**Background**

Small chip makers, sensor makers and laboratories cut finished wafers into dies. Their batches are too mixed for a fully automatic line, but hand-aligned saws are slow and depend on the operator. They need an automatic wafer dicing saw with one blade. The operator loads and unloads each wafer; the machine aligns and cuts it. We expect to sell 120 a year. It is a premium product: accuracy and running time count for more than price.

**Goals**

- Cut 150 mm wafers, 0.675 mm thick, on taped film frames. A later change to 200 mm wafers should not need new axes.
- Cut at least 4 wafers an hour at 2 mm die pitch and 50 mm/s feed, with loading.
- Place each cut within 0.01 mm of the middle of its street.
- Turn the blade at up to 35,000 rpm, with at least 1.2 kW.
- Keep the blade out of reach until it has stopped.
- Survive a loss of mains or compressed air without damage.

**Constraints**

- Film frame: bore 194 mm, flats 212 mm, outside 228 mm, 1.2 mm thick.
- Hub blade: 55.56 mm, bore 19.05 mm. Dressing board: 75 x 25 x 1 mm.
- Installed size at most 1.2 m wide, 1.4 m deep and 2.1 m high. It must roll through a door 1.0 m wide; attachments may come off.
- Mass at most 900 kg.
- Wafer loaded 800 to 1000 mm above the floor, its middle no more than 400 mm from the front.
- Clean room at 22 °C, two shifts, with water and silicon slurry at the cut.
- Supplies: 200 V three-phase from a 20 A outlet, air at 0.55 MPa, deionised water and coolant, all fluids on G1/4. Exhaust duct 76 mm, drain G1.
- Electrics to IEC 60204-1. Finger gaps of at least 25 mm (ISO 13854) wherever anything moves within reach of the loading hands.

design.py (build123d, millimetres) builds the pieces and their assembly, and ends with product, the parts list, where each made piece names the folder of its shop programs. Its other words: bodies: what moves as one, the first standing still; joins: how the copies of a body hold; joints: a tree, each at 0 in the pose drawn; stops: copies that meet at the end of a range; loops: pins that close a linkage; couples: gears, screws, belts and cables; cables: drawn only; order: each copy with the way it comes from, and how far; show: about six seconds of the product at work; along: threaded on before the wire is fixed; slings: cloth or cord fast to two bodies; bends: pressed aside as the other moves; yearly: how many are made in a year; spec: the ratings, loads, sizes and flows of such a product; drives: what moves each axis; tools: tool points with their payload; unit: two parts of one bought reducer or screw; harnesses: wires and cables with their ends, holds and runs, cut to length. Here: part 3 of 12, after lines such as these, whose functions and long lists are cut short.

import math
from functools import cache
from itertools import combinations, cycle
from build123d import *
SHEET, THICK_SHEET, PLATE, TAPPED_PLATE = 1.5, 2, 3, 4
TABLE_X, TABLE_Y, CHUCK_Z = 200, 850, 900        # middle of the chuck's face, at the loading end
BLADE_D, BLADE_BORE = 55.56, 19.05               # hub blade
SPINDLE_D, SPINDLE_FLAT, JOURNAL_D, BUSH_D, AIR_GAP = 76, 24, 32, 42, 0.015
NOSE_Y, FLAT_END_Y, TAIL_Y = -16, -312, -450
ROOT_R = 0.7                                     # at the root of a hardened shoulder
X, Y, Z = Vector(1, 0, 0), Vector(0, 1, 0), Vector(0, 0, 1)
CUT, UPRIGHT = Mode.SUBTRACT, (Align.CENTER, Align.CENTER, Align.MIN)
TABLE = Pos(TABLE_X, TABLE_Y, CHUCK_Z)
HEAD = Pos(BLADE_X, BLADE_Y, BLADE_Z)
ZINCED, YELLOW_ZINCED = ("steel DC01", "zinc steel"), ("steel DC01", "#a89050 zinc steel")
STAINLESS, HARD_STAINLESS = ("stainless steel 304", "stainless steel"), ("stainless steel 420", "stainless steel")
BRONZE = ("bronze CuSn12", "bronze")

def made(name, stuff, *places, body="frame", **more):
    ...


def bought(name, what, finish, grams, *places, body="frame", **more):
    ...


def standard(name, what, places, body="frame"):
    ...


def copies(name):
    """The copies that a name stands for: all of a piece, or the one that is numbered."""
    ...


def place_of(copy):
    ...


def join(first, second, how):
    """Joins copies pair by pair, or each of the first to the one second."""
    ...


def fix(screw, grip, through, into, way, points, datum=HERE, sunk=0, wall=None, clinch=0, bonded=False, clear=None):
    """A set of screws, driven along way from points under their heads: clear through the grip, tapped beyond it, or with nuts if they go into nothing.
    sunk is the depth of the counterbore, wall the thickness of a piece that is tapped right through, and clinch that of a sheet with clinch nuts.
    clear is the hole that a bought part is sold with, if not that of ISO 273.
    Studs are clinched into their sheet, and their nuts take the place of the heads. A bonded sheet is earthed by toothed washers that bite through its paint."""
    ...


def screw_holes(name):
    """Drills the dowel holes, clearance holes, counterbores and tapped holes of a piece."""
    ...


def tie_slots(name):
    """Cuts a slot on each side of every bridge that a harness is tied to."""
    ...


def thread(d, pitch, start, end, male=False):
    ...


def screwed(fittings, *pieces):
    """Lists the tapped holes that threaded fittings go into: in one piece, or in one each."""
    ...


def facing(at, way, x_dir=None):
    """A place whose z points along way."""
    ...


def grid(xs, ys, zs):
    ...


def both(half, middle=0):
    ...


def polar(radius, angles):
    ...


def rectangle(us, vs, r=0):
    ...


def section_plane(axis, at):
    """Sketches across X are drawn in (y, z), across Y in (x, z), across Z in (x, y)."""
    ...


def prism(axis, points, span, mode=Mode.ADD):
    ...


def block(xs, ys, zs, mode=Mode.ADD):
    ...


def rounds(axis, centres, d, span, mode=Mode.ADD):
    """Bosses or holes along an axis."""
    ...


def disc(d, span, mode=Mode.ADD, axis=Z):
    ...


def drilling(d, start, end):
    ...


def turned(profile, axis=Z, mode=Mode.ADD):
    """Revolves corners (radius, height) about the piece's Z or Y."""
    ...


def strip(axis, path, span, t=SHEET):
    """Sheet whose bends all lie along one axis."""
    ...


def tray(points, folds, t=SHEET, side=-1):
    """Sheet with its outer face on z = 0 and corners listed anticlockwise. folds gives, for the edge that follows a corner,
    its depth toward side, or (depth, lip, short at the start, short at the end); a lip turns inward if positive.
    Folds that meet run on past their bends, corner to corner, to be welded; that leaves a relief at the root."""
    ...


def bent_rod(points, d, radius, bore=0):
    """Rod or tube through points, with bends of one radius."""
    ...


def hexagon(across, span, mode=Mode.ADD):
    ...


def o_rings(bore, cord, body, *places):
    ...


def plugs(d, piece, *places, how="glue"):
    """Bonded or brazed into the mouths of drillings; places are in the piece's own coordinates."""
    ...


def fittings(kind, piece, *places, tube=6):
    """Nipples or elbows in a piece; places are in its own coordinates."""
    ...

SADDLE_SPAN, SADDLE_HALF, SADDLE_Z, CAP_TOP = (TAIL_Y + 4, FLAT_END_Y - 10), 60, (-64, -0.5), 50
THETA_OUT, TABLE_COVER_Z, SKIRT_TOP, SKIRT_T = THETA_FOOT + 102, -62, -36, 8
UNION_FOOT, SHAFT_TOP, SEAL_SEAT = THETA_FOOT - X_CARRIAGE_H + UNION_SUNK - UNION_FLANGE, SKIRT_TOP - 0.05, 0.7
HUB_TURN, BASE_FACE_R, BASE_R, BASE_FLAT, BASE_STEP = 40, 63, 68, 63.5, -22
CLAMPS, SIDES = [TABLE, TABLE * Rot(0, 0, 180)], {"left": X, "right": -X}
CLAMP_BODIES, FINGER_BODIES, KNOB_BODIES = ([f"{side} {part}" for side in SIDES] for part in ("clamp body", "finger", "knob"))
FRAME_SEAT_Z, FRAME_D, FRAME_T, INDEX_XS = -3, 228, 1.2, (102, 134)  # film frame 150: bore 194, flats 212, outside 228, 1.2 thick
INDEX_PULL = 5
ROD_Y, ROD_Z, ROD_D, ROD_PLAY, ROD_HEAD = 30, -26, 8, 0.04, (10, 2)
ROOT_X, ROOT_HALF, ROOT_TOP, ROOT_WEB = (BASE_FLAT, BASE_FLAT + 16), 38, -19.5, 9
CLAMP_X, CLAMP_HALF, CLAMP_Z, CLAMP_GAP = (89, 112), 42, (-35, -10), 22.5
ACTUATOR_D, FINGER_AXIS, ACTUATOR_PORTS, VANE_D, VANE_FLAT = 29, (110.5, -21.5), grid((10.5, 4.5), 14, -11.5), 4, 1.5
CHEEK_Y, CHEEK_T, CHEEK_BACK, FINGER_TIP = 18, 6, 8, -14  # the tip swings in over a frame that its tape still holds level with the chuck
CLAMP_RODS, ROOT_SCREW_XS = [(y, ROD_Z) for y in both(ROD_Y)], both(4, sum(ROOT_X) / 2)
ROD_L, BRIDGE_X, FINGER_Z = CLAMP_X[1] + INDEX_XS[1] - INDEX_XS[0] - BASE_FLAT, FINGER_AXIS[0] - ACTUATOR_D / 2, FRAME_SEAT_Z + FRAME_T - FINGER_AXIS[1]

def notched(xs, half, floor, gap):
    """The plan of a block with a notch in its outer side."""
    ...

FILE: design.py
def make_clamp_body():
    with BuildPart() as p:
        prism(Z, notched(CLAMP_X, CLAMP_HALF, BRIDGE_X, CLAMP_GAP), CLAMP_Z)
        rounds(X, CLAMP_RODS, ROD_D, CLAMP_X, CUT)
        rounds(Y, [(INDEX_XS[0], ROD_Z)], 6, (ROD_Y, CLAMP_HALF), CUT)
        screw_holes("Clamp body")
    return p.part


def make_clamp_seat():
    with BuildPart() as p:
        prism(Z, notched(CLAMP_X, CLAMP_HALF, 101, CLAMP_GAP), (CLAMP_Z[1], FRAME_SEAT_Z))
        rounds(Z, [(94.5, y) for y in both(21)], 2.5, (CLAMP_Z[1], FRAME_SEAT_Z), CUT)
        screw_holes("Clamp seat")
    return p.part


def make_index_plunger():
    with BuildPart() as p:
        disc(6, (-7, 8))
        hexagon(13, (0, 3))  # lock nut
        hexagon(10, (4, 8))
        disc(3, (-7, 8), CUT)
        disc(4.2, (-2, INDEX_PULL), CUT)
    return p.part


def make_index_knob():
    with BuildPart() as p:
        turned([(0, -12), (1.47, -12, 0.5), (1.47, -2), (2, -2), (2, 0), (1.47, 0), (1.47, 8), (6, 8), (6, 14), (10.5, 16), (10.5, 25, 2), (0, 26)])
        rounds(Z, polar(10.8, range(0, 360, 15)), 1.6, (14, 26), CUT)
    return p.part


def make_clamp_actuator():
    with BuildPart() as p:
        disc(ACTUATOR_D, both(10), axis=Y)
        disc(9, both(13), axis=Y)
        block((-ACTUATOR_D / 2, 0), both(10), both(6))
        rounds(Y, [at[::2] for at in ACTUATOR_PORTS], 5.5, (0, ACTUATOR_PORTS[0][1]))  # sideways, so that the tubes pass the set-up sensor
        disc(VANE_D + 0.06, both(13), CUT, Y)
        disc(7, both(2.05), CUT, Y)
        screw_holes("Clamp actuator")
    return p.part


def make_clamp_vane():
    with BuildPart() as p:
        disc(VANE_D - 0.02, both(CHEEK_Y + CHEEK_T / 2), axis=Y)
        disc(6.5, both(2), axis=Y)
        for y in both(CHEEK_Y):
            block((VANE_FLAT, VANE_D), both(CHEEK_T / 2, y), both(VANE_D), CUT)
    return p.part


def make_finger_cheek():
    with BuildPart() as p:
        prism(Y, [(-4, -6, 4), (CHEEK_BACK, -6, 4), (CHEEK_BACK, FINGER_Z), (-4, FINGER_Z)], both(CHEEK_T / 2))
        disc(VANE_D, both(CHEEK_T / 2), CUT, Y)
        disc(3, (0, CHEEK_BACK), CUT, X)
        screw_holes("Finger cheek")
    return p.part


def make_clamp_finger():
    with BuildPart() as p:
        prism(Z, rectangle((FINGER_TIP, CHEEK_BACK), both(CLAMP_GAP - 0.5), 2), (FINGER_Z, FINGER_Z + SHEET))
        screw_holes("Clamp finger")
    return p.part


CLAMP_ACTUATOR, FINGERS = "air vane actuator size 10, 90 degrees, 0.1 N m at 0.5 MPa", [at * Pos(FINGER_AXIS[0], 0, FINGER_AXIS[1]) for at in CLAMPS]
made("Clamp root", STAINLESS, *CLAMPS, body="table",
     threads=[thread(4, 0.7, *grid(x, (side * ROOT_HALF, side * (ROD_Y + ROD_D / 2)), ROD_Z)) for x in ROOT_SCREW_XS for side in (-1, 1)])
for name, y in zip(("Clamp rod", "Index rod"), both(ROD_Y)):
    made(name, STAINLESS, *[at * facing((BASE_FLAT, y, ROD_Z), X, Y) for at in CLAMPS], body="table")
made("Clamp body", STAINLESS, *CLAMPS, body=CLAMP_BODIES)
made("Clamp seat", STAINLESS, *CLAMPS, body=CLAMP_BODIES)
made("Clamp finger", STAINLESS, *FINGERS, body=FINGER_BODIES)
INDEX_PLUNGER, PLUNGERS = "stainless spring index plunger M6 x 0.75, pin 3, with lock nut", [at * facing((INDEX_XS[0], CLAMP_HALF, ROD_Z), Y) for at in CLAMPS]
bought("Index plunger", INDEX_PLUNGER, "stainless steel", 7, *PLUNGERS, body=CLAMP_BODIES, threads=[thread(6, 0.75, (0, 0, 0), (0, 0, -7), male=True)])
bought("Index knob", INDEX_PLUNGER, "#3a3a3c plastic", 7, *PLUNGERS, body=KNOB_BODIES)
bought("Clamp actuator", CLAMP_ACTUATOR, "aluminium", 35, *FINGERS, body=CLAMP_BODIES)
bought("Clamp vane", CLAMP_ACTUATOR, "stainless steel", 5, *FINGERS, body=FINGER_BODIES)
screwed(copies("Index plunger"), *copies("Clamp body"))
for k, (at, finger, body) in enumerate(zip(CLAMPS, FINGERS, FINGER_BODIES), 1):
    cheeks = made("Finger cheek", STAINLESS, *[finger * Pos(0, y, 0) for y in both(CHEEK_Y)], body=body, threads=[thread(3, 0.5, *grid((CHEEK_BACK, VANE_D / 2), 0, 0))])
    standard("Set screw M3x6", "ISO4026 M3x6", [place_of(cheek) * facing((VANE_FLAT + 6, 0, 0), X) for cheek in cheeks], body)
    standard("Set screw M4x4", "ISO4026 M4x4", [at * facing((x, side * (ROOT_HALF - ROD_PLAY / 2), ROD_Z), Y * side) for side in (-1, 1) for x in ROOT_SCREW_XS], "table")
    fix("Cap M4x16", ROOT_WEB, f"Clamp root-{k}", "Table base", -X, grid(BASE_FLAT + ROOT_WEB, both(11), (SKIRT_TOP + BASE_STEP) / 2), at)
    fix("Cap M3x8", 3.5, f"Clamp body-{k}", f"Clamp actuator-{k}", X, grid(BRIDGE_X - 3.5, both(6), FINGER_AXIS[1]), at, sunk=3.5)
    fix("Cap M3x8", 1.8, f"Clamp seat-{k}", f"Clamp body-{k}", -Z, grid(both(6.5, sum(CLAMP_X) / 2), both(37), CLAMP_Z[1] + 1.8), at, sunk=FRAME_SEAT_Z - CLAMP_Z[1] - 1.8)
    for cheek in cheeks:
        fix("Button M3x6", SHEET, f"Clamp finger-{k}", cheek, -Z, [(3.5, 0, FINGER_Z + SHEET)], place_of(cheek))

# ---------------------------------------------------------------- dress table and blade set-up sensor
DRESS_BOARD, DRESS_HALF, DRESS_STRIP_Z, DRESS_R = (75, 25, 1), (47.5, 14), (-2.5, 2.5), 3
DRESS_APRON = 13  # the inner part of the table, which lies lower than the film frame
DRESS_Y = FRAME_D / 2 + 1 + DRESS_HALF[1]  # outside the film frame, however that is turned
DRESS, DRESS_BAR, DRESS_BRACKET_Z = TABLE * Pos(0, DRESS_Y, -DRESS_BOARD[2]), 8, (-32, ROOT_TOP)  # drawn from under the middle of the board
DRESS_END, DRESS_UNDER = DRESS_BOARD[0] / 2 + 0.1, ROOT_TOP + CHUCK_Z - DRESS.position.Z
SETUP, SETUP_HALF, SETUP_X, SETUP_Z = TABLE * Pos(0, -95, 0), 12, (136, 150), (-40, -10)
SETUP_FORK = (-5, 1.5)  # floor and top of the slot, whose beam lies in the plane of the chuck
PUFF_PATH, PUFF_D, PUFF_BORE, PUFF_R, PUFF_PORT_Z = [(0, 0, -6), (0, 0, 10), (9, 0, 10)], 2, 1.2, 5, -25
PUFF_NOZZLES = grid(SETUP_X[0] + 4, both(3), SETUP_Z[1])


def make_dress_bracket():
    near, far = BASE_FLAT + DRESS_BAR, DRESS_Y + 8.5
    with BuildPart() as p:
        prism(Z, [(-32, BASE_FLAT, 1), (32, BASE_FLAT, 1), (32, far, 1), (22, far, 1), (22, near, 4.2), (-22, near, 4.2), (-22, far, 1), (-32, far, 1)], DRESS_BRACKET_Z)
        rounds(Z, [at[:2] for at in grid(both(27), (84, 92), 0)], 3, DRESS_BRACKET_Z, CUT)
        screw_holes("Dress bracket")
    return p.part


def make_dress_table():
    """Holds the dressing board in the plane of the chuck. Theta turns it by 90 degrees for dressing, so that the blade passes between the strips."""
    x, y = DRESS_HALF
    with BuildPart() as p:
        prism(Z, rectangle(both(x), (-y - DRESS_APRON, y), DRESS_R), (DRESS_UNDER, DRESS_STRIP_Z[0]))
        block(both(DRESS_END), both(y), (DRESS_STRIP_Z[0], DRESS_BOARD[2] / 2))
        block(both(x), both(DRESS_BOARD[1] / 2 + 0.1), (0, DRESS_BOARD[2]), CUT)
        screw_holes("Dress table")
    return p.part


def make_dress_strip():
    """Its lip holds one end of the board down."""
    with BuildPart() as p:
        prism(Z, rectangle((DRESS_END - 2.5, DRESS_HALF[0]), both(DRESS_HALF[1]), DRESS_R), DRESS_STRIP_Z)
        block((0, DRESS_END + 0.1), both(DRESS_HALF[1]), (DRESS_STRIP_Z[0], DRESS_BOARD[2]), CUT)
        screw_holes("Dress strip")
    return p.part


def make_dressing_board():
    with BuildPart() as p:
        Box(*DRESS_BOARD, align=UPRIGHT)
    return p.part


def make_setup_bracket():
    foot, arm = TABLE_COVER_Z + THICK_SHEET, SETUP_Z[0] - THICK_SHEET
    with BuildPart() as p:
        strip(Y, [(76, foot), (102, foot), (102, arm), (SETUP_X[1], arm)], both(SETUP_HALF), THICK_SHEET)
        screw_holes("Setup bracket")
    return p.part


def make_setup_post():
    """Carries the sensor, and leads air to the two nozzles that blow its prisms dry."""
    x, y, _ = PUFF_NOZZLES[1]
    with BuildPart() as p:
        block(SETUP_X, both(SETUP_HALF), SETUP_Z)
        rounds(Z, [at[:2] for at in PUFF_NOZZLES], PUFF_D + 0.1, (PUFF_PORT_Z, SETUP_Z[1]), CUT)
        for d, end in ((3, y + 2), (5, 6 - SETUP_HALF)):
            rounds(Y, [(x, PUFF_PORT_Z)], d, (-SETUP_HALF, end), CUT)
        screw_holes("Setup post")
    return p.part


def make_puff_nozzle():
    with BuildPart() as p:
        bent_rod(PUFF_PATH, PUFF_D, PUFF_R, bore=PUFF_BORE)
    return p.part


def make_setup_sensor():
    """The blade is lowered between its prisms until it breaks the beam."""
    xs = SETUP_X[1], SETUP_X[1] + 10
    with BuildPart() as p:
        block(xs, both(SETUP_HALF), (-22, SETUP_FORK[1]))
        block(xs, both(3), SETUP_FORK, CUT)
        screw_holes("Setup sensor")
    return p.part


made("Dress bracket", STAINLESS, TABLE, body="table")
made("Dress table", STAINLESS, DRESS, body="table")
made("Dress strip", STAINLESS, DRESS, DRESS * Rot(0, 0, 180), body="table")
made("Setup bracket", STAINLESS, SETUP, body="x slide")
made("Setup post", STAINLESS, SETUP, body="x slide")
made("Puff nozzle", STAINLESS, *[SETUP * Pos(at) for at in PUFF_NOZZLES], body="x slide")
bought("Dressing board", "abrasive dressing stone 75 x 25 x 1", "#77746a ceramic", 5, DRESS, body="table", material="ceramic Al2O3")
bought("Setup sensor", "optical fork sensor with amplifier, 24 V", "stainless steel", 25, SETUP, body="x slide")
PUFF_ELBOW, = fittings("elbow", "Setup post", facing((PUFF_NOZZLES[0][0], -SETUP_HALF, PUFF_PORT_Z), -Y, Vector(-1, 0, -1)), tube=4)
join("Puff nozzle", "Setup post", "solder")
fix("Cap M4x16", DRESS_BAR, "Dress bracket", "Table base", -Y, grid(both(13), BASE_FLAT + DRESS_BAR, -27), TABLE)
fix("Cap M4x16", 8, "Dress bracket", "Dress table", Z, grid(both(27), 0, DRESS_UNDER - 8), DRESS, sunk=4.5)
for copy in copies("Dress strip"):
    fix("Cap M3x8", 1.8, copy, "Dress table", -Z, grid(DRESS_HALF[0] - 4.5, both(DRESS_HALF[1] - 5), DRESS_STRIP_Z[0] + 1.8), place_of(copy), sunk=3.2)
fix("Stud M4x10", THICK_SHEET, "Setup bracket", "Table cover", -Z, grid(86, both(6), TABLE_COVER_Z + 2 * THICK_SHEET), SETUP, clinch=THICK_SHEET)
fix("Button M3x10", THICK_SHEET, "Setup bracket", "Setup post", Z, grid(sum(SETUP_X) / 2, both(7), SETUP_Z[0] - THICK_SHEET), SETUP)
fix("Cap M3x10", 4.8, "Setup sensor", "Setup post", -X, grid(SETUP_X[1] + 4.8, both(7.5), -17), SETUP, sunk=5.2)

# ---------------------------------------------------------------- air spindle, drawn from the middle of the blade, along y
# At 0.5 MPa and 100 Nl/min each of the four journals gives 18 N/um, the thrust disc 7.5 N/um, and the whole 8.5 N/um at the blade; the first critical speed is 48000 rpm
# The thrust disc lies just behind the blade. The coolant runs four times along the housing and takes the 110 W of the air films at 40000 rpm; the blade then moves 0.013
COLLAR_D, COLLAR_T, THRUST_D, THRUST_BORE, THRUST_T = 43, 5, 46, 33.6, 8  # within the flat
COLLAR_SPAN, THRUST_SPAN = (NOSE_Y - THRUST_T - COLLAR_T, NOSE_Y - THRUST_T), (NOSE_Y - 2 * THRUST_T - COLLAR_T, NOSE_Y)
BUSH_L, BUSH_VENT, BUSH_PLAY, BUSH_RUNOUT, BUSH_SEATS, HOUSING_BORE = 92, 4, 0.02, 2, (-132, -226), 40  # the shoulders that the bushes stand on
MOTOR_SPAN, STATOR_D, STATOR_NOSE_D, JACKET_HALF, ROTOR_BORE = (-370, -320), 58, 56, 13, 24  # behind the flat, where the housing is round
ROTOR_SEAT_R = ROTOR_BORE / 2 + 0.01
SHAFT_END, SHAFT_BORE, SHAFT_BORE_END, SHAFT_PLUG_L, SHAFT_PLUG_HEAD, SHAFT_PLUG_GRIP = MOTOR_SPAN[0] - 1, 16, -40, 8, (20, 2), 0.04
TAIL_CAP_T, WELL_D, WELL_FLOOR, WELL_T = 16, 46, -401, 10  # the well of the tail cap, in which the brushes stand
GALLERY_R, GALLERY_D, GALLERY_BORE, TURN_XS, TURN_Y = 33.5, 4, 3.5, both(26), -42
GALLERIES, RETURNS = polar(GALLERY_R, (36, 90, 144)), polar(GALLERY_R, (-36, -144))  # coolant in, bearing air, coolant out; between the turns at the nose and the stator's jacket
ORIFICE_D, JOURNAL_TURNS, THRUST_TURNS, ORIFICE_LAND = 0.4, range(0, 360, 45), range(10, 360, 20), 8
ORIFICE_ROWS = (*both(BUSH_L / 2 - ORIFICE_LAND), *both(BUSH_VENT / 2 + ORIFICE_LAND))
BUSH_MIDDLES, THRUST_FEEDS = (BUSH_SEATS[0] + BUSH_L / 2, BUSH_SEATS[1] - BUSH_L / 2), (THRUST_SPAN[0] + THRUST_T / 2, THRUST_SPAN[1] - THRUST_T / 2)
JACKET_Y, JACKET_SEALS = sum(MOTOR_SPAN) / 2, {STATOR_D: MOTOR_SPAN[0] + 6, STATOR_NOSE_D: MOTOR_SPAN[1] - 6}
# Where the galleries are cross-drilled into the bore, and where spent air leaves through the flat
AIR_FEEDS = [*THRUST_FEEDS, *[middle + row for middle in BUSH_MIDDLES for row in ORIFICE_ROWS]]
CROSS_HOLES = [*[(Z, y) for y in AIR_FEEDS], *[(Vector(x, 0, z).normalized(), JACKET_Y) for x, z in RETURNS]]
AIR_VENT_D, AIR_VENTS = 3, [sum(COLLAR_SPAN) / 2, THRUST_SPAN[0] - 2, *BUSH_MIDDLES, sum(BUSH_SEATS) / 2]
COVER_BACK, JOURNAL_R, JOURNAL_END, BLADE_SEAT_R = NOSE_Y + 6, JOURNAL_D / 2 - AIR_GAP, NOSE_Y - 2, BLADE_BORE / 2 - 0.004  # hub blade, bore 19.05
SHAFT_PROFILE = [(5, 8), (6.6, -8), (10, -8), (10, JOURNAL_END, ROOT_R), (JOURNAL_R, JOURNAL_END), (JOURNAL_R, COLLAR_SPAN[1] - AIR_GAP, ROOT_R),
                 (COLLAR_D / 2, COLLAR_SPAN[1] - AIR_GAP), (COLLAR_D / 2, COLLAR_SPAN[0] + AIR_GAP), (JOURNAL_R, COLLAR_SPAN[0] + AIR_GAP, ROOT_R),
                 (JOURNAL_R, MOTOR_SPAN[1]), (ROTOR_SEAT_R, MOTOR_SPAN[1], ROOT_R), (ROTOR_SEAT_R, MOTOR_SPAN[0])]  # nose taper 1 in 5
MOUNT_SEAT, MOUNT_TAPER, MOUNT_THREAD, MOUNT_NECK_R, MOUNT_RELIEF_R = [(18, 0), (BLADE_SEAT_R, 0), (BLADE_SEAT_R, 4)], [(6.5, -7), (4.95, 8.5)], (16, 1), 7.3, 0.8
FLANGE_RELIEF, FLANGE_RELIEF_DEPTH, FLANGE_RELIEF_R = (9.7, 12.7), 1.2, 1  # grinding relief at the root of the seat
BOLT_THREAD, BOLT_SPAN, BOLT_HEAD, BOLT_RELIEF = (5, 0.8), (-1, 11), (14, 3.5), 1.6
TAIL_TIE_Y, TAIL_TIE_Z = TAIL_Y - 60, CAP_TOP + 18  # where the spindle's lines are held


def spindle_section(clear, span, mode=Mode.ADD):
    """Round, with the underside cut flat so that it passes over the wafer."""
    with BuildSketch(section_plane(Y, span[0]), mode=Mode.PRIVATE) as sketch:
        Circle(SPINDLE_D / 2 + clear)
        with Locations((0, -SPINDLE_FLAT - clear)):
            Rectangle(2 * SPINDLE_D, SPINDLE_D, align=(Align.CENTER, Align.MAX), mode=CUT)
    extrude(sketch.sketch, amount=span[1] - span[0], dir=Y, mode=mode)

def make_spindle_housing():
    """Its bore widens in steps toward both ends: each part stands on a shoulder and passes no other seat, and the stator's seals enter by cones, clear of the cross holes.
    The coolant goes to the nose and back on one side, round the stator, and to the nose and back on the other."""
    with BuildPart() as p:
        rear, nose, step = STATOR_D / 2, STATOR_NOSE_D / 2 + 0.02, JACKET_Y + JACKET_HALF
        turned([(THRUST_D / 2, NOSE_Y), (SPINDLE_D / 2, NOSE_Y), (SPINDLE_D / 2, TAIL_Y), (rear + 0.8, TAIL_Y), (rear, TAIL_Y + 2.2), (rear, MOTOR_SPAN[0] - 2),
                (rear - 0.02, MOTOR_SPAN[0]), (rear - 0.02, step - 4), (nose, step), (nose, MOTOR_SPAN[1]), (BUSH_D / 2, MOTOR_SPAN[1]), (BUSH_D / 2, BUSH_SEATS[1]),
                (HOUSING_BORE / 2, BUSH_SEATS[1]), (HOUSING_BORE / 2, BUSH_SEATS[0]), (BUSH_D / 2, BUSH_SEATS[0]), (BUSH_D / 2, THRUST_SPAN[0]), (THRUST_D / 2, THRUST_SPAN[0])], Y)
        for seat, way in zip(BUSH_SEATS, (1, -1)):
            disc(BUSH_D + 0.6, sorted((seat, seat + way * BUSH_RUNOUT)), CUT, Y)
        block(both(SPINDLE_D / 2), (FLAT_END_Y, NOSE_Y), (-SPINDLE_D / 2, -SPINDLE_FLAT), CUT)
        rounds(Y, GALLERIES[1:2], GALLERY_BORE, (TAIL_Y, max(AIR_FEEDS)), CUT)
        rounds(Y, GALLERIES[::2] + RETURNS, GALLERY_BORE, (TAIL_Y, TURN_Y + GALLERY_D), CUT)
        rounds(Y, RETURNS, GALLERY_D, (TAIL_Y, TAIL_Y + 3), CUT)  # for their plugs
        rounds(Z, [(x, TURN_Y) for x in TURN_XS], GALLERY_D, (-SPINDLE_FLAT, GALLERIES[0][1] + GALLERY_D / 2), CUT)
        for out, y in CROSS_HOLES:
            drilling(GALLERY_D, out * SPINDLE_D + Y * y, Y * y)
        rounds(Z, [(0, y) for y in AIR_VENTS], AIR_VENT_D, (-SPINDLE_FLAT, 0), CUT)
        screw_holes("Spindle housing")
    return p.part


def make_air_bush():
    """Two journals, with a vent between them. Air from the grooves round it enters each gap through two rows of orifices; the lands lead the heat to the housing."""
    with BuildPart() as p:
        r, end = (BUSH_D - BUSH_PLAY) / 2, BUSH_L / 2
        turned([(JOURNAL_D / 2, end), (r, end), (r, 1 - end), (r - 0.2, -end), (JOURNAL_D / 2, -end)], Y)
        for y in (0, *ORIFICE_ROWS):
            turned(rectangle((r - 1.5, r), both(GALLERY_D / 2, y)), Y, CUT)
        disc(JOURNAL_D + 2, both(BUSH_VENT / 2), CUT, Y)
        for x, z in polar(r, JOURNAL_TURNS):
            for d, y in ((2, 0), *[(ORIFICE_D, row) for row in ORIFICE_ROWS]):
                drilling(d, (x, y, z), (0, y, 0))
    return p.part


def make_spindle_shaft():
    """Hollow, so that it is light on its air films."""
    with BuildPart() as p:
        turned([(0, 8), *SHAFT_PROFILE, (ROTOR_BORE / 2 - 0.5, SHAFT_END), (0, SHAFT_END)], Y)
        disc(BOLT_THREAD[0], (BOLT_SPAN[0] - 4, 8), CUT, Y)
        disc(SHAFT_BORE, (SHAFT_END, SHAFT_BORE_END), CUT, Y)
    return p.part


def make_shaft_plug():
    """Shuts the shaft's bore; the brushes run on its head."""
    r, head, tip, back = (SHAFT_BORE + SHAFT_PLUG_GRIP) / 2, SHAFT_PLUG_HEAD[0] / 2, SHAFT_PLUG_L, -SHAFT_PLUG_HEAD[1]
    with BuildPart() as p:
        turned([(0, back), (head, back), (head, 0), (r, 0), (r, tip - 1), (r - 0.3, tip), (0, tip)], Y)
    return p.part


def thrust_feeds(face, feed):
    """Air from a deep groove round the piece reaches its face through a circle of orifices."""
    circle = (THRUST_BORE + COLLAR_D) / 4
    turned(rectangle((circle - 0.65, THRUST_D / 2), both(1, feed)), Y, CUT)
    rounds(Y, polar(circle, THRUST_TURNS), ORIFICE_D, sorted((face, feed)), CUT)


def make_thrust_plate():
    """Stands on its shoulder in the housing, behind the shaft's disc."""
    with BuildPart() as p:
        r, bore, face, back = (THRUST_D - BUSH_PLAY) / 2, THRUST_BORE / 2, COLLAR_SPAN[0], THRUST_SPAN[0]
        turned([(bore, back), (r - 0.3, back), (r, back + 0.6), (r, face), (bore, face)], Y)
        thrust_feeds(face, THRUST_FEEDS[0])
    return p.part


def make_thrust_ring():
    """Lies behind the nose cap. Its rim stands on the thrust plate, sets both gaps, and lets the spent air out all round."""
    with BuildPart() as p:
        r, bore, rim, (foot, face), back = (THRUST_D - BUSH_PLAY) / 2, THRUST_BORE / 2, COLLAR_D / 2 + 0.2, COLLAR_SPAN, THRUST_SPAN[1]
        turned([(bore, back), (r, back), (r, face + 0.6), (r - 0.5, face), (r - 0.5, foot), (rim, foot), (rim, face), (bore, face)], Y)
        thrust_feeds(face, THRUST_FEEDS[1])
        for x, z in polar(r, THRUST_TURNS[2::3]):
            drilling(2.5, (x, AIR_VENTS[0], z), (0, AIR_VENTS[0], 0))
    return p.part


def make_nose_cap():
    with BuildPart() as p:
        spindle_section(0, (NOSE_Y, COVER_BACK))
        disc(21, (NOSE_Y, COVER_BACK), CUT, Y)  # spent air leaves along the shaft and keeps water out
        screw_holes("Nose cap")
    return p.part


def make_tail_cap():
    back, spigot, nose = TAIL_Y - TAIL_CAP_T, STATOR_D / 2 - 0.02, WELL_FLOOR + WELL_T
    with BuildPart() as p:
        turned([(WELL_D / 2, back), (SPINDLE_D / 2, back), (SPINDLE_D / 2, TAIL_Y), (spigot, TAIL_Y), (spigot, TAIL_Y + 4), (WELL_D / 2 + 4, TAIL_Y + 8), (WELL_D / 2 + 4, nose),
                (0, nose), (0, WELL_FLOOR), (WELL_D / 2, WELL_FLOOR)], Y)
        for d, span in ((3, (-TAIL_CAP_T, 0)), (5, (-TAIL_CAP_T, 7 - TAIL_CAP_T)), (6.5, (-SEAL_SEAT - 0.05, 0))):
            rounds(Y, GALLERIES, d, [TAIL_Y + y for y in span], CUT)
        rounds(Y, [(-6, 0), (6, 0), (0, -18)], 8, (WELL_FLOOR, nose), CUT)  # two brushes and the motor lead
        screw_holes("Tail cap")
    return p.part


def make_spindle_stator():
    with BuildPart() as p:
        turned([(16, MOTOR_SPAN[0]), (STATOR_D / 2, MOTOR_SPAN[0]), (STATOR_D / 2, JACKET_Y), (STATOR_NOSE_D / 2, JACKET_Y), (STATOR_NOSE_D / 2, MOTOR_SPAN[1]), (16, MOTOR_SPAN[1])], Y)
        for d, span in (*[(d, both(1.3, y)) for d, y in JACKET_SEALS.items()], (STATOR_D, both(JACKET_HALF, JACKET_Y))):  # the coolant runs round it between two seals
            turned(rectangle((d / 2 - 1.55, d / 2), span), Y, CUT)
    return p.part


def make_spindle_rotor():
    with BuildPart() as p:
        bore, (back, front) = ROTOR_BORE / 2, MOTOR_SPAN
        turned([(bore, back), (15.6, back), (15.6, front), (bore + 1, front), (bore, front - 1)], Y)
    return p.part


def make_carbon_brush():
    with BuildPart() as p:
        tip = SHAFT_END - SHAFT_PLUG_HEAD[1] - WELL_FLOOR
        turned([(0, -5), (5, -5), (5, 0), (4, 0), (4, WELL_T), (3.2, WELL_T), (3.2, tip - 4), (2, tip - 4), (2, tip), (0, tip)], Y)
    return p.part


def make_blade_mount():
    with BuildPart() as p:
        turned([(13, -7), (18, -3), *MOUNT_SEAT, (8, MOUNT_SEAT[-1][1]), (8, 10.4), (7.4, 11), (2.75, 11), (2.75, MOUNT_TAPER[1][1]), *MOUNT_TAPER[::-1]], Y)
        with BuildSketch():
            with Locations((MOUNT_NECK_R + MOUNT_RELIEF_R, MOUNT_SEAT[-1][1] + MOUNT_RELIEF_R)):
                Circle(MOUNT_RELIEF_R)
        revolve(axis=Axis.Y, mode=CUT)
        turned(rectangle(FLANGE_RELIEF, both(FLANGE_RELIEF_DEPTH), FLANGE_RELIEF_R), Y, CUT)
    return p.part


def make_mount_bolt():
    """Draws the mount onto the shaft's taper."""
    r, head, (tip, seat), top = BOLT_THREAD[0] / 2, BOLT_HEAD[0] / 2, BOLT_SPAN, BOLT_SPAN[1] + BOLT_HEAD[1]
    with BuildPart() as p:
        turned([(0, tip), (r - 0.6, tip), (r, tip + 0.6), (r, seat), (head, seat), (head, top - 0.5), (head - 0.5, top), (0, top)], Y)
        turned(rectangle((r - 0.6, r), (seat - BOLT_RELIEF, seat)), Y, CUT)
        disc(4, (top - 1.5, top), CUT, Y)  # pilot and pins of the spanner
        rounds(Y, polar(4.6, range(0, 360, 90)), 2, (top - 2, top), CUT)
    return p.part


def make_tail_bracket():
    """Takes the pull of the two arches off the spindle's nipples and lead."""
    with BuildPart() as p:
        strip(X, [(TAIL_TIE_Y, TAIL_TIE_Z + 8), (TAIL_TIE_Y, CAP_TOP), (SADDLE_SPAN[0] + 45, CAP_TOP)], both(40), THICK_SHEET)
        tie_slots("Tail bracket")
        screw_holes("Tail bracket")
    return p.part


def make_blade_nut():
    with BuildPart() as p:
        turned([(8, 5), (16, 5), (16, 9), (15, 10), (8, 10)], Y)
        rounds(Y, polar(12.5, range(45, 360, 90)), 2.5, (7, 10), CUT)  # for the pin spanner
    return p.part


def make_hub_blade():
    with BuildPart() as p:
        turned([(BLADE_BORE / 2, 0), (BLADE_D / 2, 0), (BLADE_D / 2, 0.04), (27, 0.04), (27, 0.5), (18, 5), (BLADE_BORE / 2, 5)], Y)
    return p.part


SPINDLE_MOTOR = "frameless permanent-magnet motor 58 x 50 in a stainless cooling jacket, 200 V 1.5 kW, 40000 rpm"
made("Spindle housing", ("stainless steel 430", "stainless steel"), HEAD, body="z slide")  # ferritic: it grows no more than the shaft
made("Air bush", BRONZE, *[HEAD * Pos(0, y, 0) * Rot(0, 0, turn) for y, turn in zip(BUSH_MIDDLES, (0, 180))], body="z slide")
made("Thrust plate", BRONZE, HEAD, body="z slide")
made("Thrust ring", BRONZE, HEAD, body="z slide")
made("Nose cap", STAINLESS, HEAD, body="z slide")
made("Tail cap", STAINLESS, HEAD, body="z slide")
made("Tail bracket", ZINCED, HEAD, body="z slide")
made("Spindle shaft", HARD_STAINLESS, HEAD, body="spindle", threads=[thread(*BOLT_THREAD, *grid(0, (8, BOLT_SPAN[0] - 2), 0))])
made("Shaft plug", HARD_STAINLESS, HEAD * Pos(0, SHAFT_END, 0), body="spindle")
made("Mount bolt", STAINLESS, HEAD, body="spindle", threads=[thread(*BOLT_THREAD, *grid(0, (BOLT_SPAN[1] - BOLT_RELIEF, BOLT_SPAN[0]), 0), male=True)])
made("Blade mount", HARD_STAINLESS, HEAD, body="spindle", threads=[thread(*MOUNT_THREAD, (0, MOUNT_SEAT[-1][1] + 2 * MOUNT_RELIEF_R, 0), (0, 11, 0), male=True)])
made("Blade nut", STAINLESS, HEAD, body="spindle", threads=[thread(*MOUNT_THREAD, (0, 5, 0), (0, 10, 0))])
bought("Spindle stator", SPINDLE_MOTOR, "copper", 630, HEAD, body="z slide")
bought("Spindle rotor", SPINDLE_MOTOR, "steel", 122, HEAD, body="spindle")
bought("Carbon brush", "sprung carbon brush in holder M8", "black plastic", 6, *[HEAD * Pos(x, WELL_FLOOR, 0) for x in both(6)], body="z slide",
       threads=[thread(8, 1.25, (0, 0, 0), (0, WELL_T, 0), male=True)])
bought("Hub blade", "diamond hub blade 55.56 x 0.04 x 19.05", "aluminium", 18, HEAD, body="spindle")
for d, y in JACKET_SEALS.items():
    o_rings(d - 3, 2, "z slide", HEAD * facing((0, y, 0), Y))
o_rings(GALLERY_D, 1, "z slide", *[HEAD * facing((x, TAIL_Y - SEAL_SEAT / 2, z), Y) for x, z in GALLERIES])
plugs(GALLERY_D, "Spindle housing", *[facing(out * (SPINDLE_D / 2 - 0.1) + Y * y, out) for out, y in CROSS_HOLES], *[facing((x, TURN_Y, -SPINDLE_FLAT), -Z) for x in TURN_XS],
      *[facing((x, TAIL_Y, z), -Y) for x, z in RETURNS])
TAIL_NIPPLES = fittings("nipple", "Tail cap", *[facing((x, TAIL_Y - TAIL_CAP_T, z), -Y) for x, z in GALLERIES])
screwed(copies("Carbon brush"), "Tail cap")
join("Air bush", "Spindle housing", "glue")  # both cure on one lapped mandrel, so that their bores stay round and in line
for name in ("Thrust plate", "Thrust ring"):
    join(name, "Spindle housing", "glue")  # with a sealant that lets go when warmed
join("Spindle stator", "Spindle housing", "press")
for name in ("Spindle rotor", "Shaft plug"):
    join(name, "Spindle shaft", "press")  # then all three are balanced as one to G0.4; the rotor passes through the bushes
join("Saddle cap", "Spindle housing", "clamp")
fix("Cap M8x45", 28.5, "Saddle cap", "Saddle", -Z, grid(both(49), (SADDLE_SPAN[0] + 26, SADDLE_SPAN[1] - 52), 28), HEAD)
fix("Cap M3x8", 2.8, "Nose cap", "Spindle housing", -Y, [(u, NOSE_Y + 2.8, v) for u, v in polar(29, (-25, 115, 205))], HEAD, sunk=3.2)
fix("Cap M4x25", TAIL_CAP_T, "Tail cap", "Spindle housing", Y, [(u, TAIL_Y - TAIL_CAP_T, v) for u, v in polar(GALLERY_R, range(0, 360, 60))], HEAD)
fix("Button M4x10", THICK_SHEET, "Tail bracket", "Saddle cap", -Z, grid(both(26), (SADDLE_SPAN[0] + 10, SADDLE_SPAN[0] + 36), CAP_TOP + THICK_SHEET), HEAD)

# ---------------------------------------------------------------- wheel cover and nozzles
ARM_PIVOT, ARM_X, NOZZLE_X, NOZZLE_Z, NOZZLE_D = (-2, 44), (-52, -32), -42, -21.5, 3
NOZZLE_YS, BLOCK_UNDER, BLOCK_TOP, ARM_TOP, HOOK_AT = (-5, 9), -6, 18, 22, (-36, 4)
ARCH_D, WHEEL_YS, WHEEL_LEFT, WHEEL_TOP, WHEEL_SEAM, WHEEL_STEP = 58, (2, 14), 34, 35, -7, (1.5, 38.5)
ARM_STOP, ARM_EAR, ARM_SHIM, ARM_SHOULDER = (ARM_PIVOT[0] - 6, ARM_PIVOT[1] + 4.5), 5, 0.3, 6
ARM_SIDE = ARM_X[1] + ARM_SHIM
NOZZLE_PATH, NOZZLE_R, NOZZLE_BORE = [(0, 0, BLOCK_UNDER + 8), (0, 0, NOZZLE_Z), (57, 0, NOZZLE_Z)], 7, 2
SHOWER_AT, SHOWER_PATH = (-52, -2), [(0, 0, BLOCK_UNDER + 8), (0, 0, -18), (22, 0, -18)]  # onto the edge, before the cut
SPRAY_AT, SPRAY_PATH, SPRAY_X, SPRAY_Z = (40, -2), [(0, 0, 22), (0, 0, -19), (-12, 0, -19)], 45, (14, 39)  # onto the wafer, behind the cut
HOOK_PATH, HOOK_D, HOOK_R = [(0, 8, 0), (0, 26, 0), (0, 26, -26), (13, 26, -26), (13, 26, -15)], 3, 5
WHEEL_SCREWS, GUARD_T, GUARD_TILT = polar(34, (50, 168)), 1, 20


def water_way(at, span):
    """Takes a nozzle from below and a nipple from above."""
    rounds(Z, [at], NOZZLE_D + 0.1, span, CUT)
    rounds(Z, [at], 5, (span[1] - 7, span[1]), CUT)


def make_wheel_cover():
    """The back of the cover, with the hinge of the arm and the block of the two fixed nozzles."""
    side, (x, top), ys = ARM_SIDE, WHEEL_STEP, (COVER_BACK, WHEEL_YS[0])
    with BuildPart() as p:
        prism(Y, [(-57, BLOCK_UNDER), (0, BLOCK_UNDER), (0, 0), (WHEEL_LEFT, 0), (WHEEL_LEFT, WHEEL_TOP), (x, WHEEL_TOP, 2.2), (x, top), (-22, top, 2.2), (-22, 52), (side, 52),
                  (side, BLOCK_TOP, 2.2), (-57, BLOCK_TOP)], ys)
        disc(ARCH_D, ys, CUT, Y)
        for at in ((NOZZLE_X, NOZZLE_YS[0]), SHOWER_AT):
            water_way(at, (BLOCK_UNDER, BLOCK_TOP))
        rounds(X, [ARM_PIVOT], 4, (side, -22), CUT)
        rounds(X, [ARM_STOP], 2, (side, side + 5.5), CUT)
        screw_holes("Wheel cover")
    return p.part


def make_wheel_brow():
    with BuildPart() as p:
        prism(Y, [(WHEEL_SEAM, 0), (10, 0), (WHEEL_LEFT, 22.5), (WHEEL_LEFT, WHEEL_TOP), (WHEEL_SEAM, WHEEL_TOP, 2.2)], WHEEL_YS)
        disc(ARCH_D, WHEEL_YS, CUT, Y)
        rounds(Y, WHEEL_SCREWS[:1], 3, WHEEL_YS, CUT)  # for the key
        screw_holes("Wheel brow")
    return p.part


def make_sensor_block():
    """Screwed to the nozzle arm, so that the breakage sensor swings up with it."""
    (x, top), seam, under = WHEEL_STEP, WHEEL_SEAM - 0.2, WHEEL_TOP + 0.2
    with BuildPart() as p:
        prism(Y, [(-10, 0), (seam, 0), (seam, under, 2.2), (x, under), (x, top), (ARM_X[1], top), (ARM_X[1], ARM_TOP), (-28, 17)], WHEEL_YS)
        disc(ARCH_D, WHEEL_YS, CUT, Y)
        screw_holes("Sensor block")
    return p.part


def make_spray_block():
    with BuildPart() as p:
        block((WHEEL_LEFT, SPRAY_X), (COVER_BACK, WHEEL_YS[0]), SPRAY_Z)
        water_way(SPRAY_AT, SPRAY_Z)
        screw_holes("Spray block")
    return p.part


def make_nozzle_arm():
    """Swings up with the front nozzle and the breakage sensor, so that the blade can be drawn straight off."""
    (y, z), back, ear = ARM_PIVOT, WHEEL_YS[0], (ARM_X[1] - ARM_EAR, ARM_X[1])
    with BuildPart() as p:
        block(ARM_X, (back, 16), (BLOCK_UNDER, ARM_TOP))
        prism(X, [(back, ARM_TOP), (16, ARM_TOP), (10, z + 5, 3), (y - 5, z + 5, 4.9), (y - 5, z - 5, 4.9), (back, z - 5, 2.2)], ear)
        rounds(X, [ARM_PIVOT], 5, ear, CUT)
        water_way((NOZZLE_X, NOZZLE_YS[1]), (BLOCK_UNDER, ARM_TOP))
        rounds(Y, [HOOK_AT], HOOK_D + 0.1, (8, 16), CUT)
        screw_holes("Nozzle arm")
    return p.part


def make_pivot_screw():
    with BuildPart() as p:
        turned([(0, -7), (2, -7), (2, 0), (2.48, 0), (2.48, ARM_SHOULDER), (4.5, ARM_SHOULDER), (4.5, ARM_SHOULDER + 2.5), (0, ARM_SHOULDER + 2.5)])
        hexagon(2.5, (ARM_SHOULDER + 0.5, ARM_SHOULDER + 2.5), CUT)
    return p.part


def make_stop_pin():
    with BuildPart() as p:
        turned([(0.6, 0), (0.85, 0), (1.02, 0.5), (1.02, 9.5), (0.85, 10), (0.6, 10)])
        block((0, 2), both(0.1), (0, 10), CUT)
    return p.part


def cooling_nozzle(toward):
    with BuildPart() as p:
        bent_rod(NOZZLE_PATH, NOZZLE_D, NOZZLE_R, bore=NOZZLE_BORE)
        rounds(Y, [(x - NOZZLE_X, NOZZLE_Z) for x in (-9, -3, 3, 9)], 1, sorted((0, toward * NOZZLE_D)), CUT)  # jets onto the blade
    return p.part


def make_rear_nozzle():
    return cooling_nozzle(1)


def make_front_nozzle():
    return cooling_nozzle(-1)


def make_shower_nozzle():
    with BuildPart() as p:
        bent_rod(SHOWER_PATH, NOZZLE_D, NOZZLE_R, bore=NOZZLE_BORE)
    return p.part


def make_spray_nozzle():
    with BuildPart() as p:
        bent_rod(SPRAY_PATH, NOZZLE_D, NOZZLE_R, bore=NOZZLE_BORE)
    return p.part


def make_arm_hook():
    with BuildPart() as p:
        bent_rod(HOOK_PATH, HOOK_D, HOOK_R)
    return p.part


def make_splash_guard():
    """A prow that catches what the blade throws off."""
    with BuildPart() as p:
        tray([(4, -23), (31, -13), (31, 13), (4, 23)], {0: 38, 2: 38}, GUARD_T)
        strip(Y, [(5, 0), (0, 0), *polar(24, [90 - GUARD_TILT])], (-9, 3), GUARD_T)
        screw_holes("Splash guard")
    return p.part


def make_breakage_sensor():
    x, seat = WHEEL_STEP
    with BuildPart() as p:
        block((-21, x), (WHEEL_YS[0] + 0.3, 20), (seat, seat + 9))
        block((-21, -14), (WHEEL_YS[0], 14.5), (seat + 4, seat + 9), CUT)  # seat of its screws
        block((-16, -6), (14.5, 20), (22, seat))
        rounds(Z, [(-8, 8)], 10, (seat + 9, seat + 20))  # setting screw
        screw_holes("Breakage sensor")
    return p.part


for name in ("Wheel cover", "Wheel brow", "Spray block"):
    made(name, STAINLESS, HEAD, body="z slide")
made("Shower nozzle", STAINLESS, HEAD * Pos(SHOWER_AT) * Rot(0, 0, 5), body="z slide")
made("Spray nozzle", STAINLESS, HEAD * Pos(SPRAY_AT), body="z slide")
for name in ("Nozzle arm", "Sensor block"):
    made(name, STAINLESS, HEAD, body="nozzle arm")
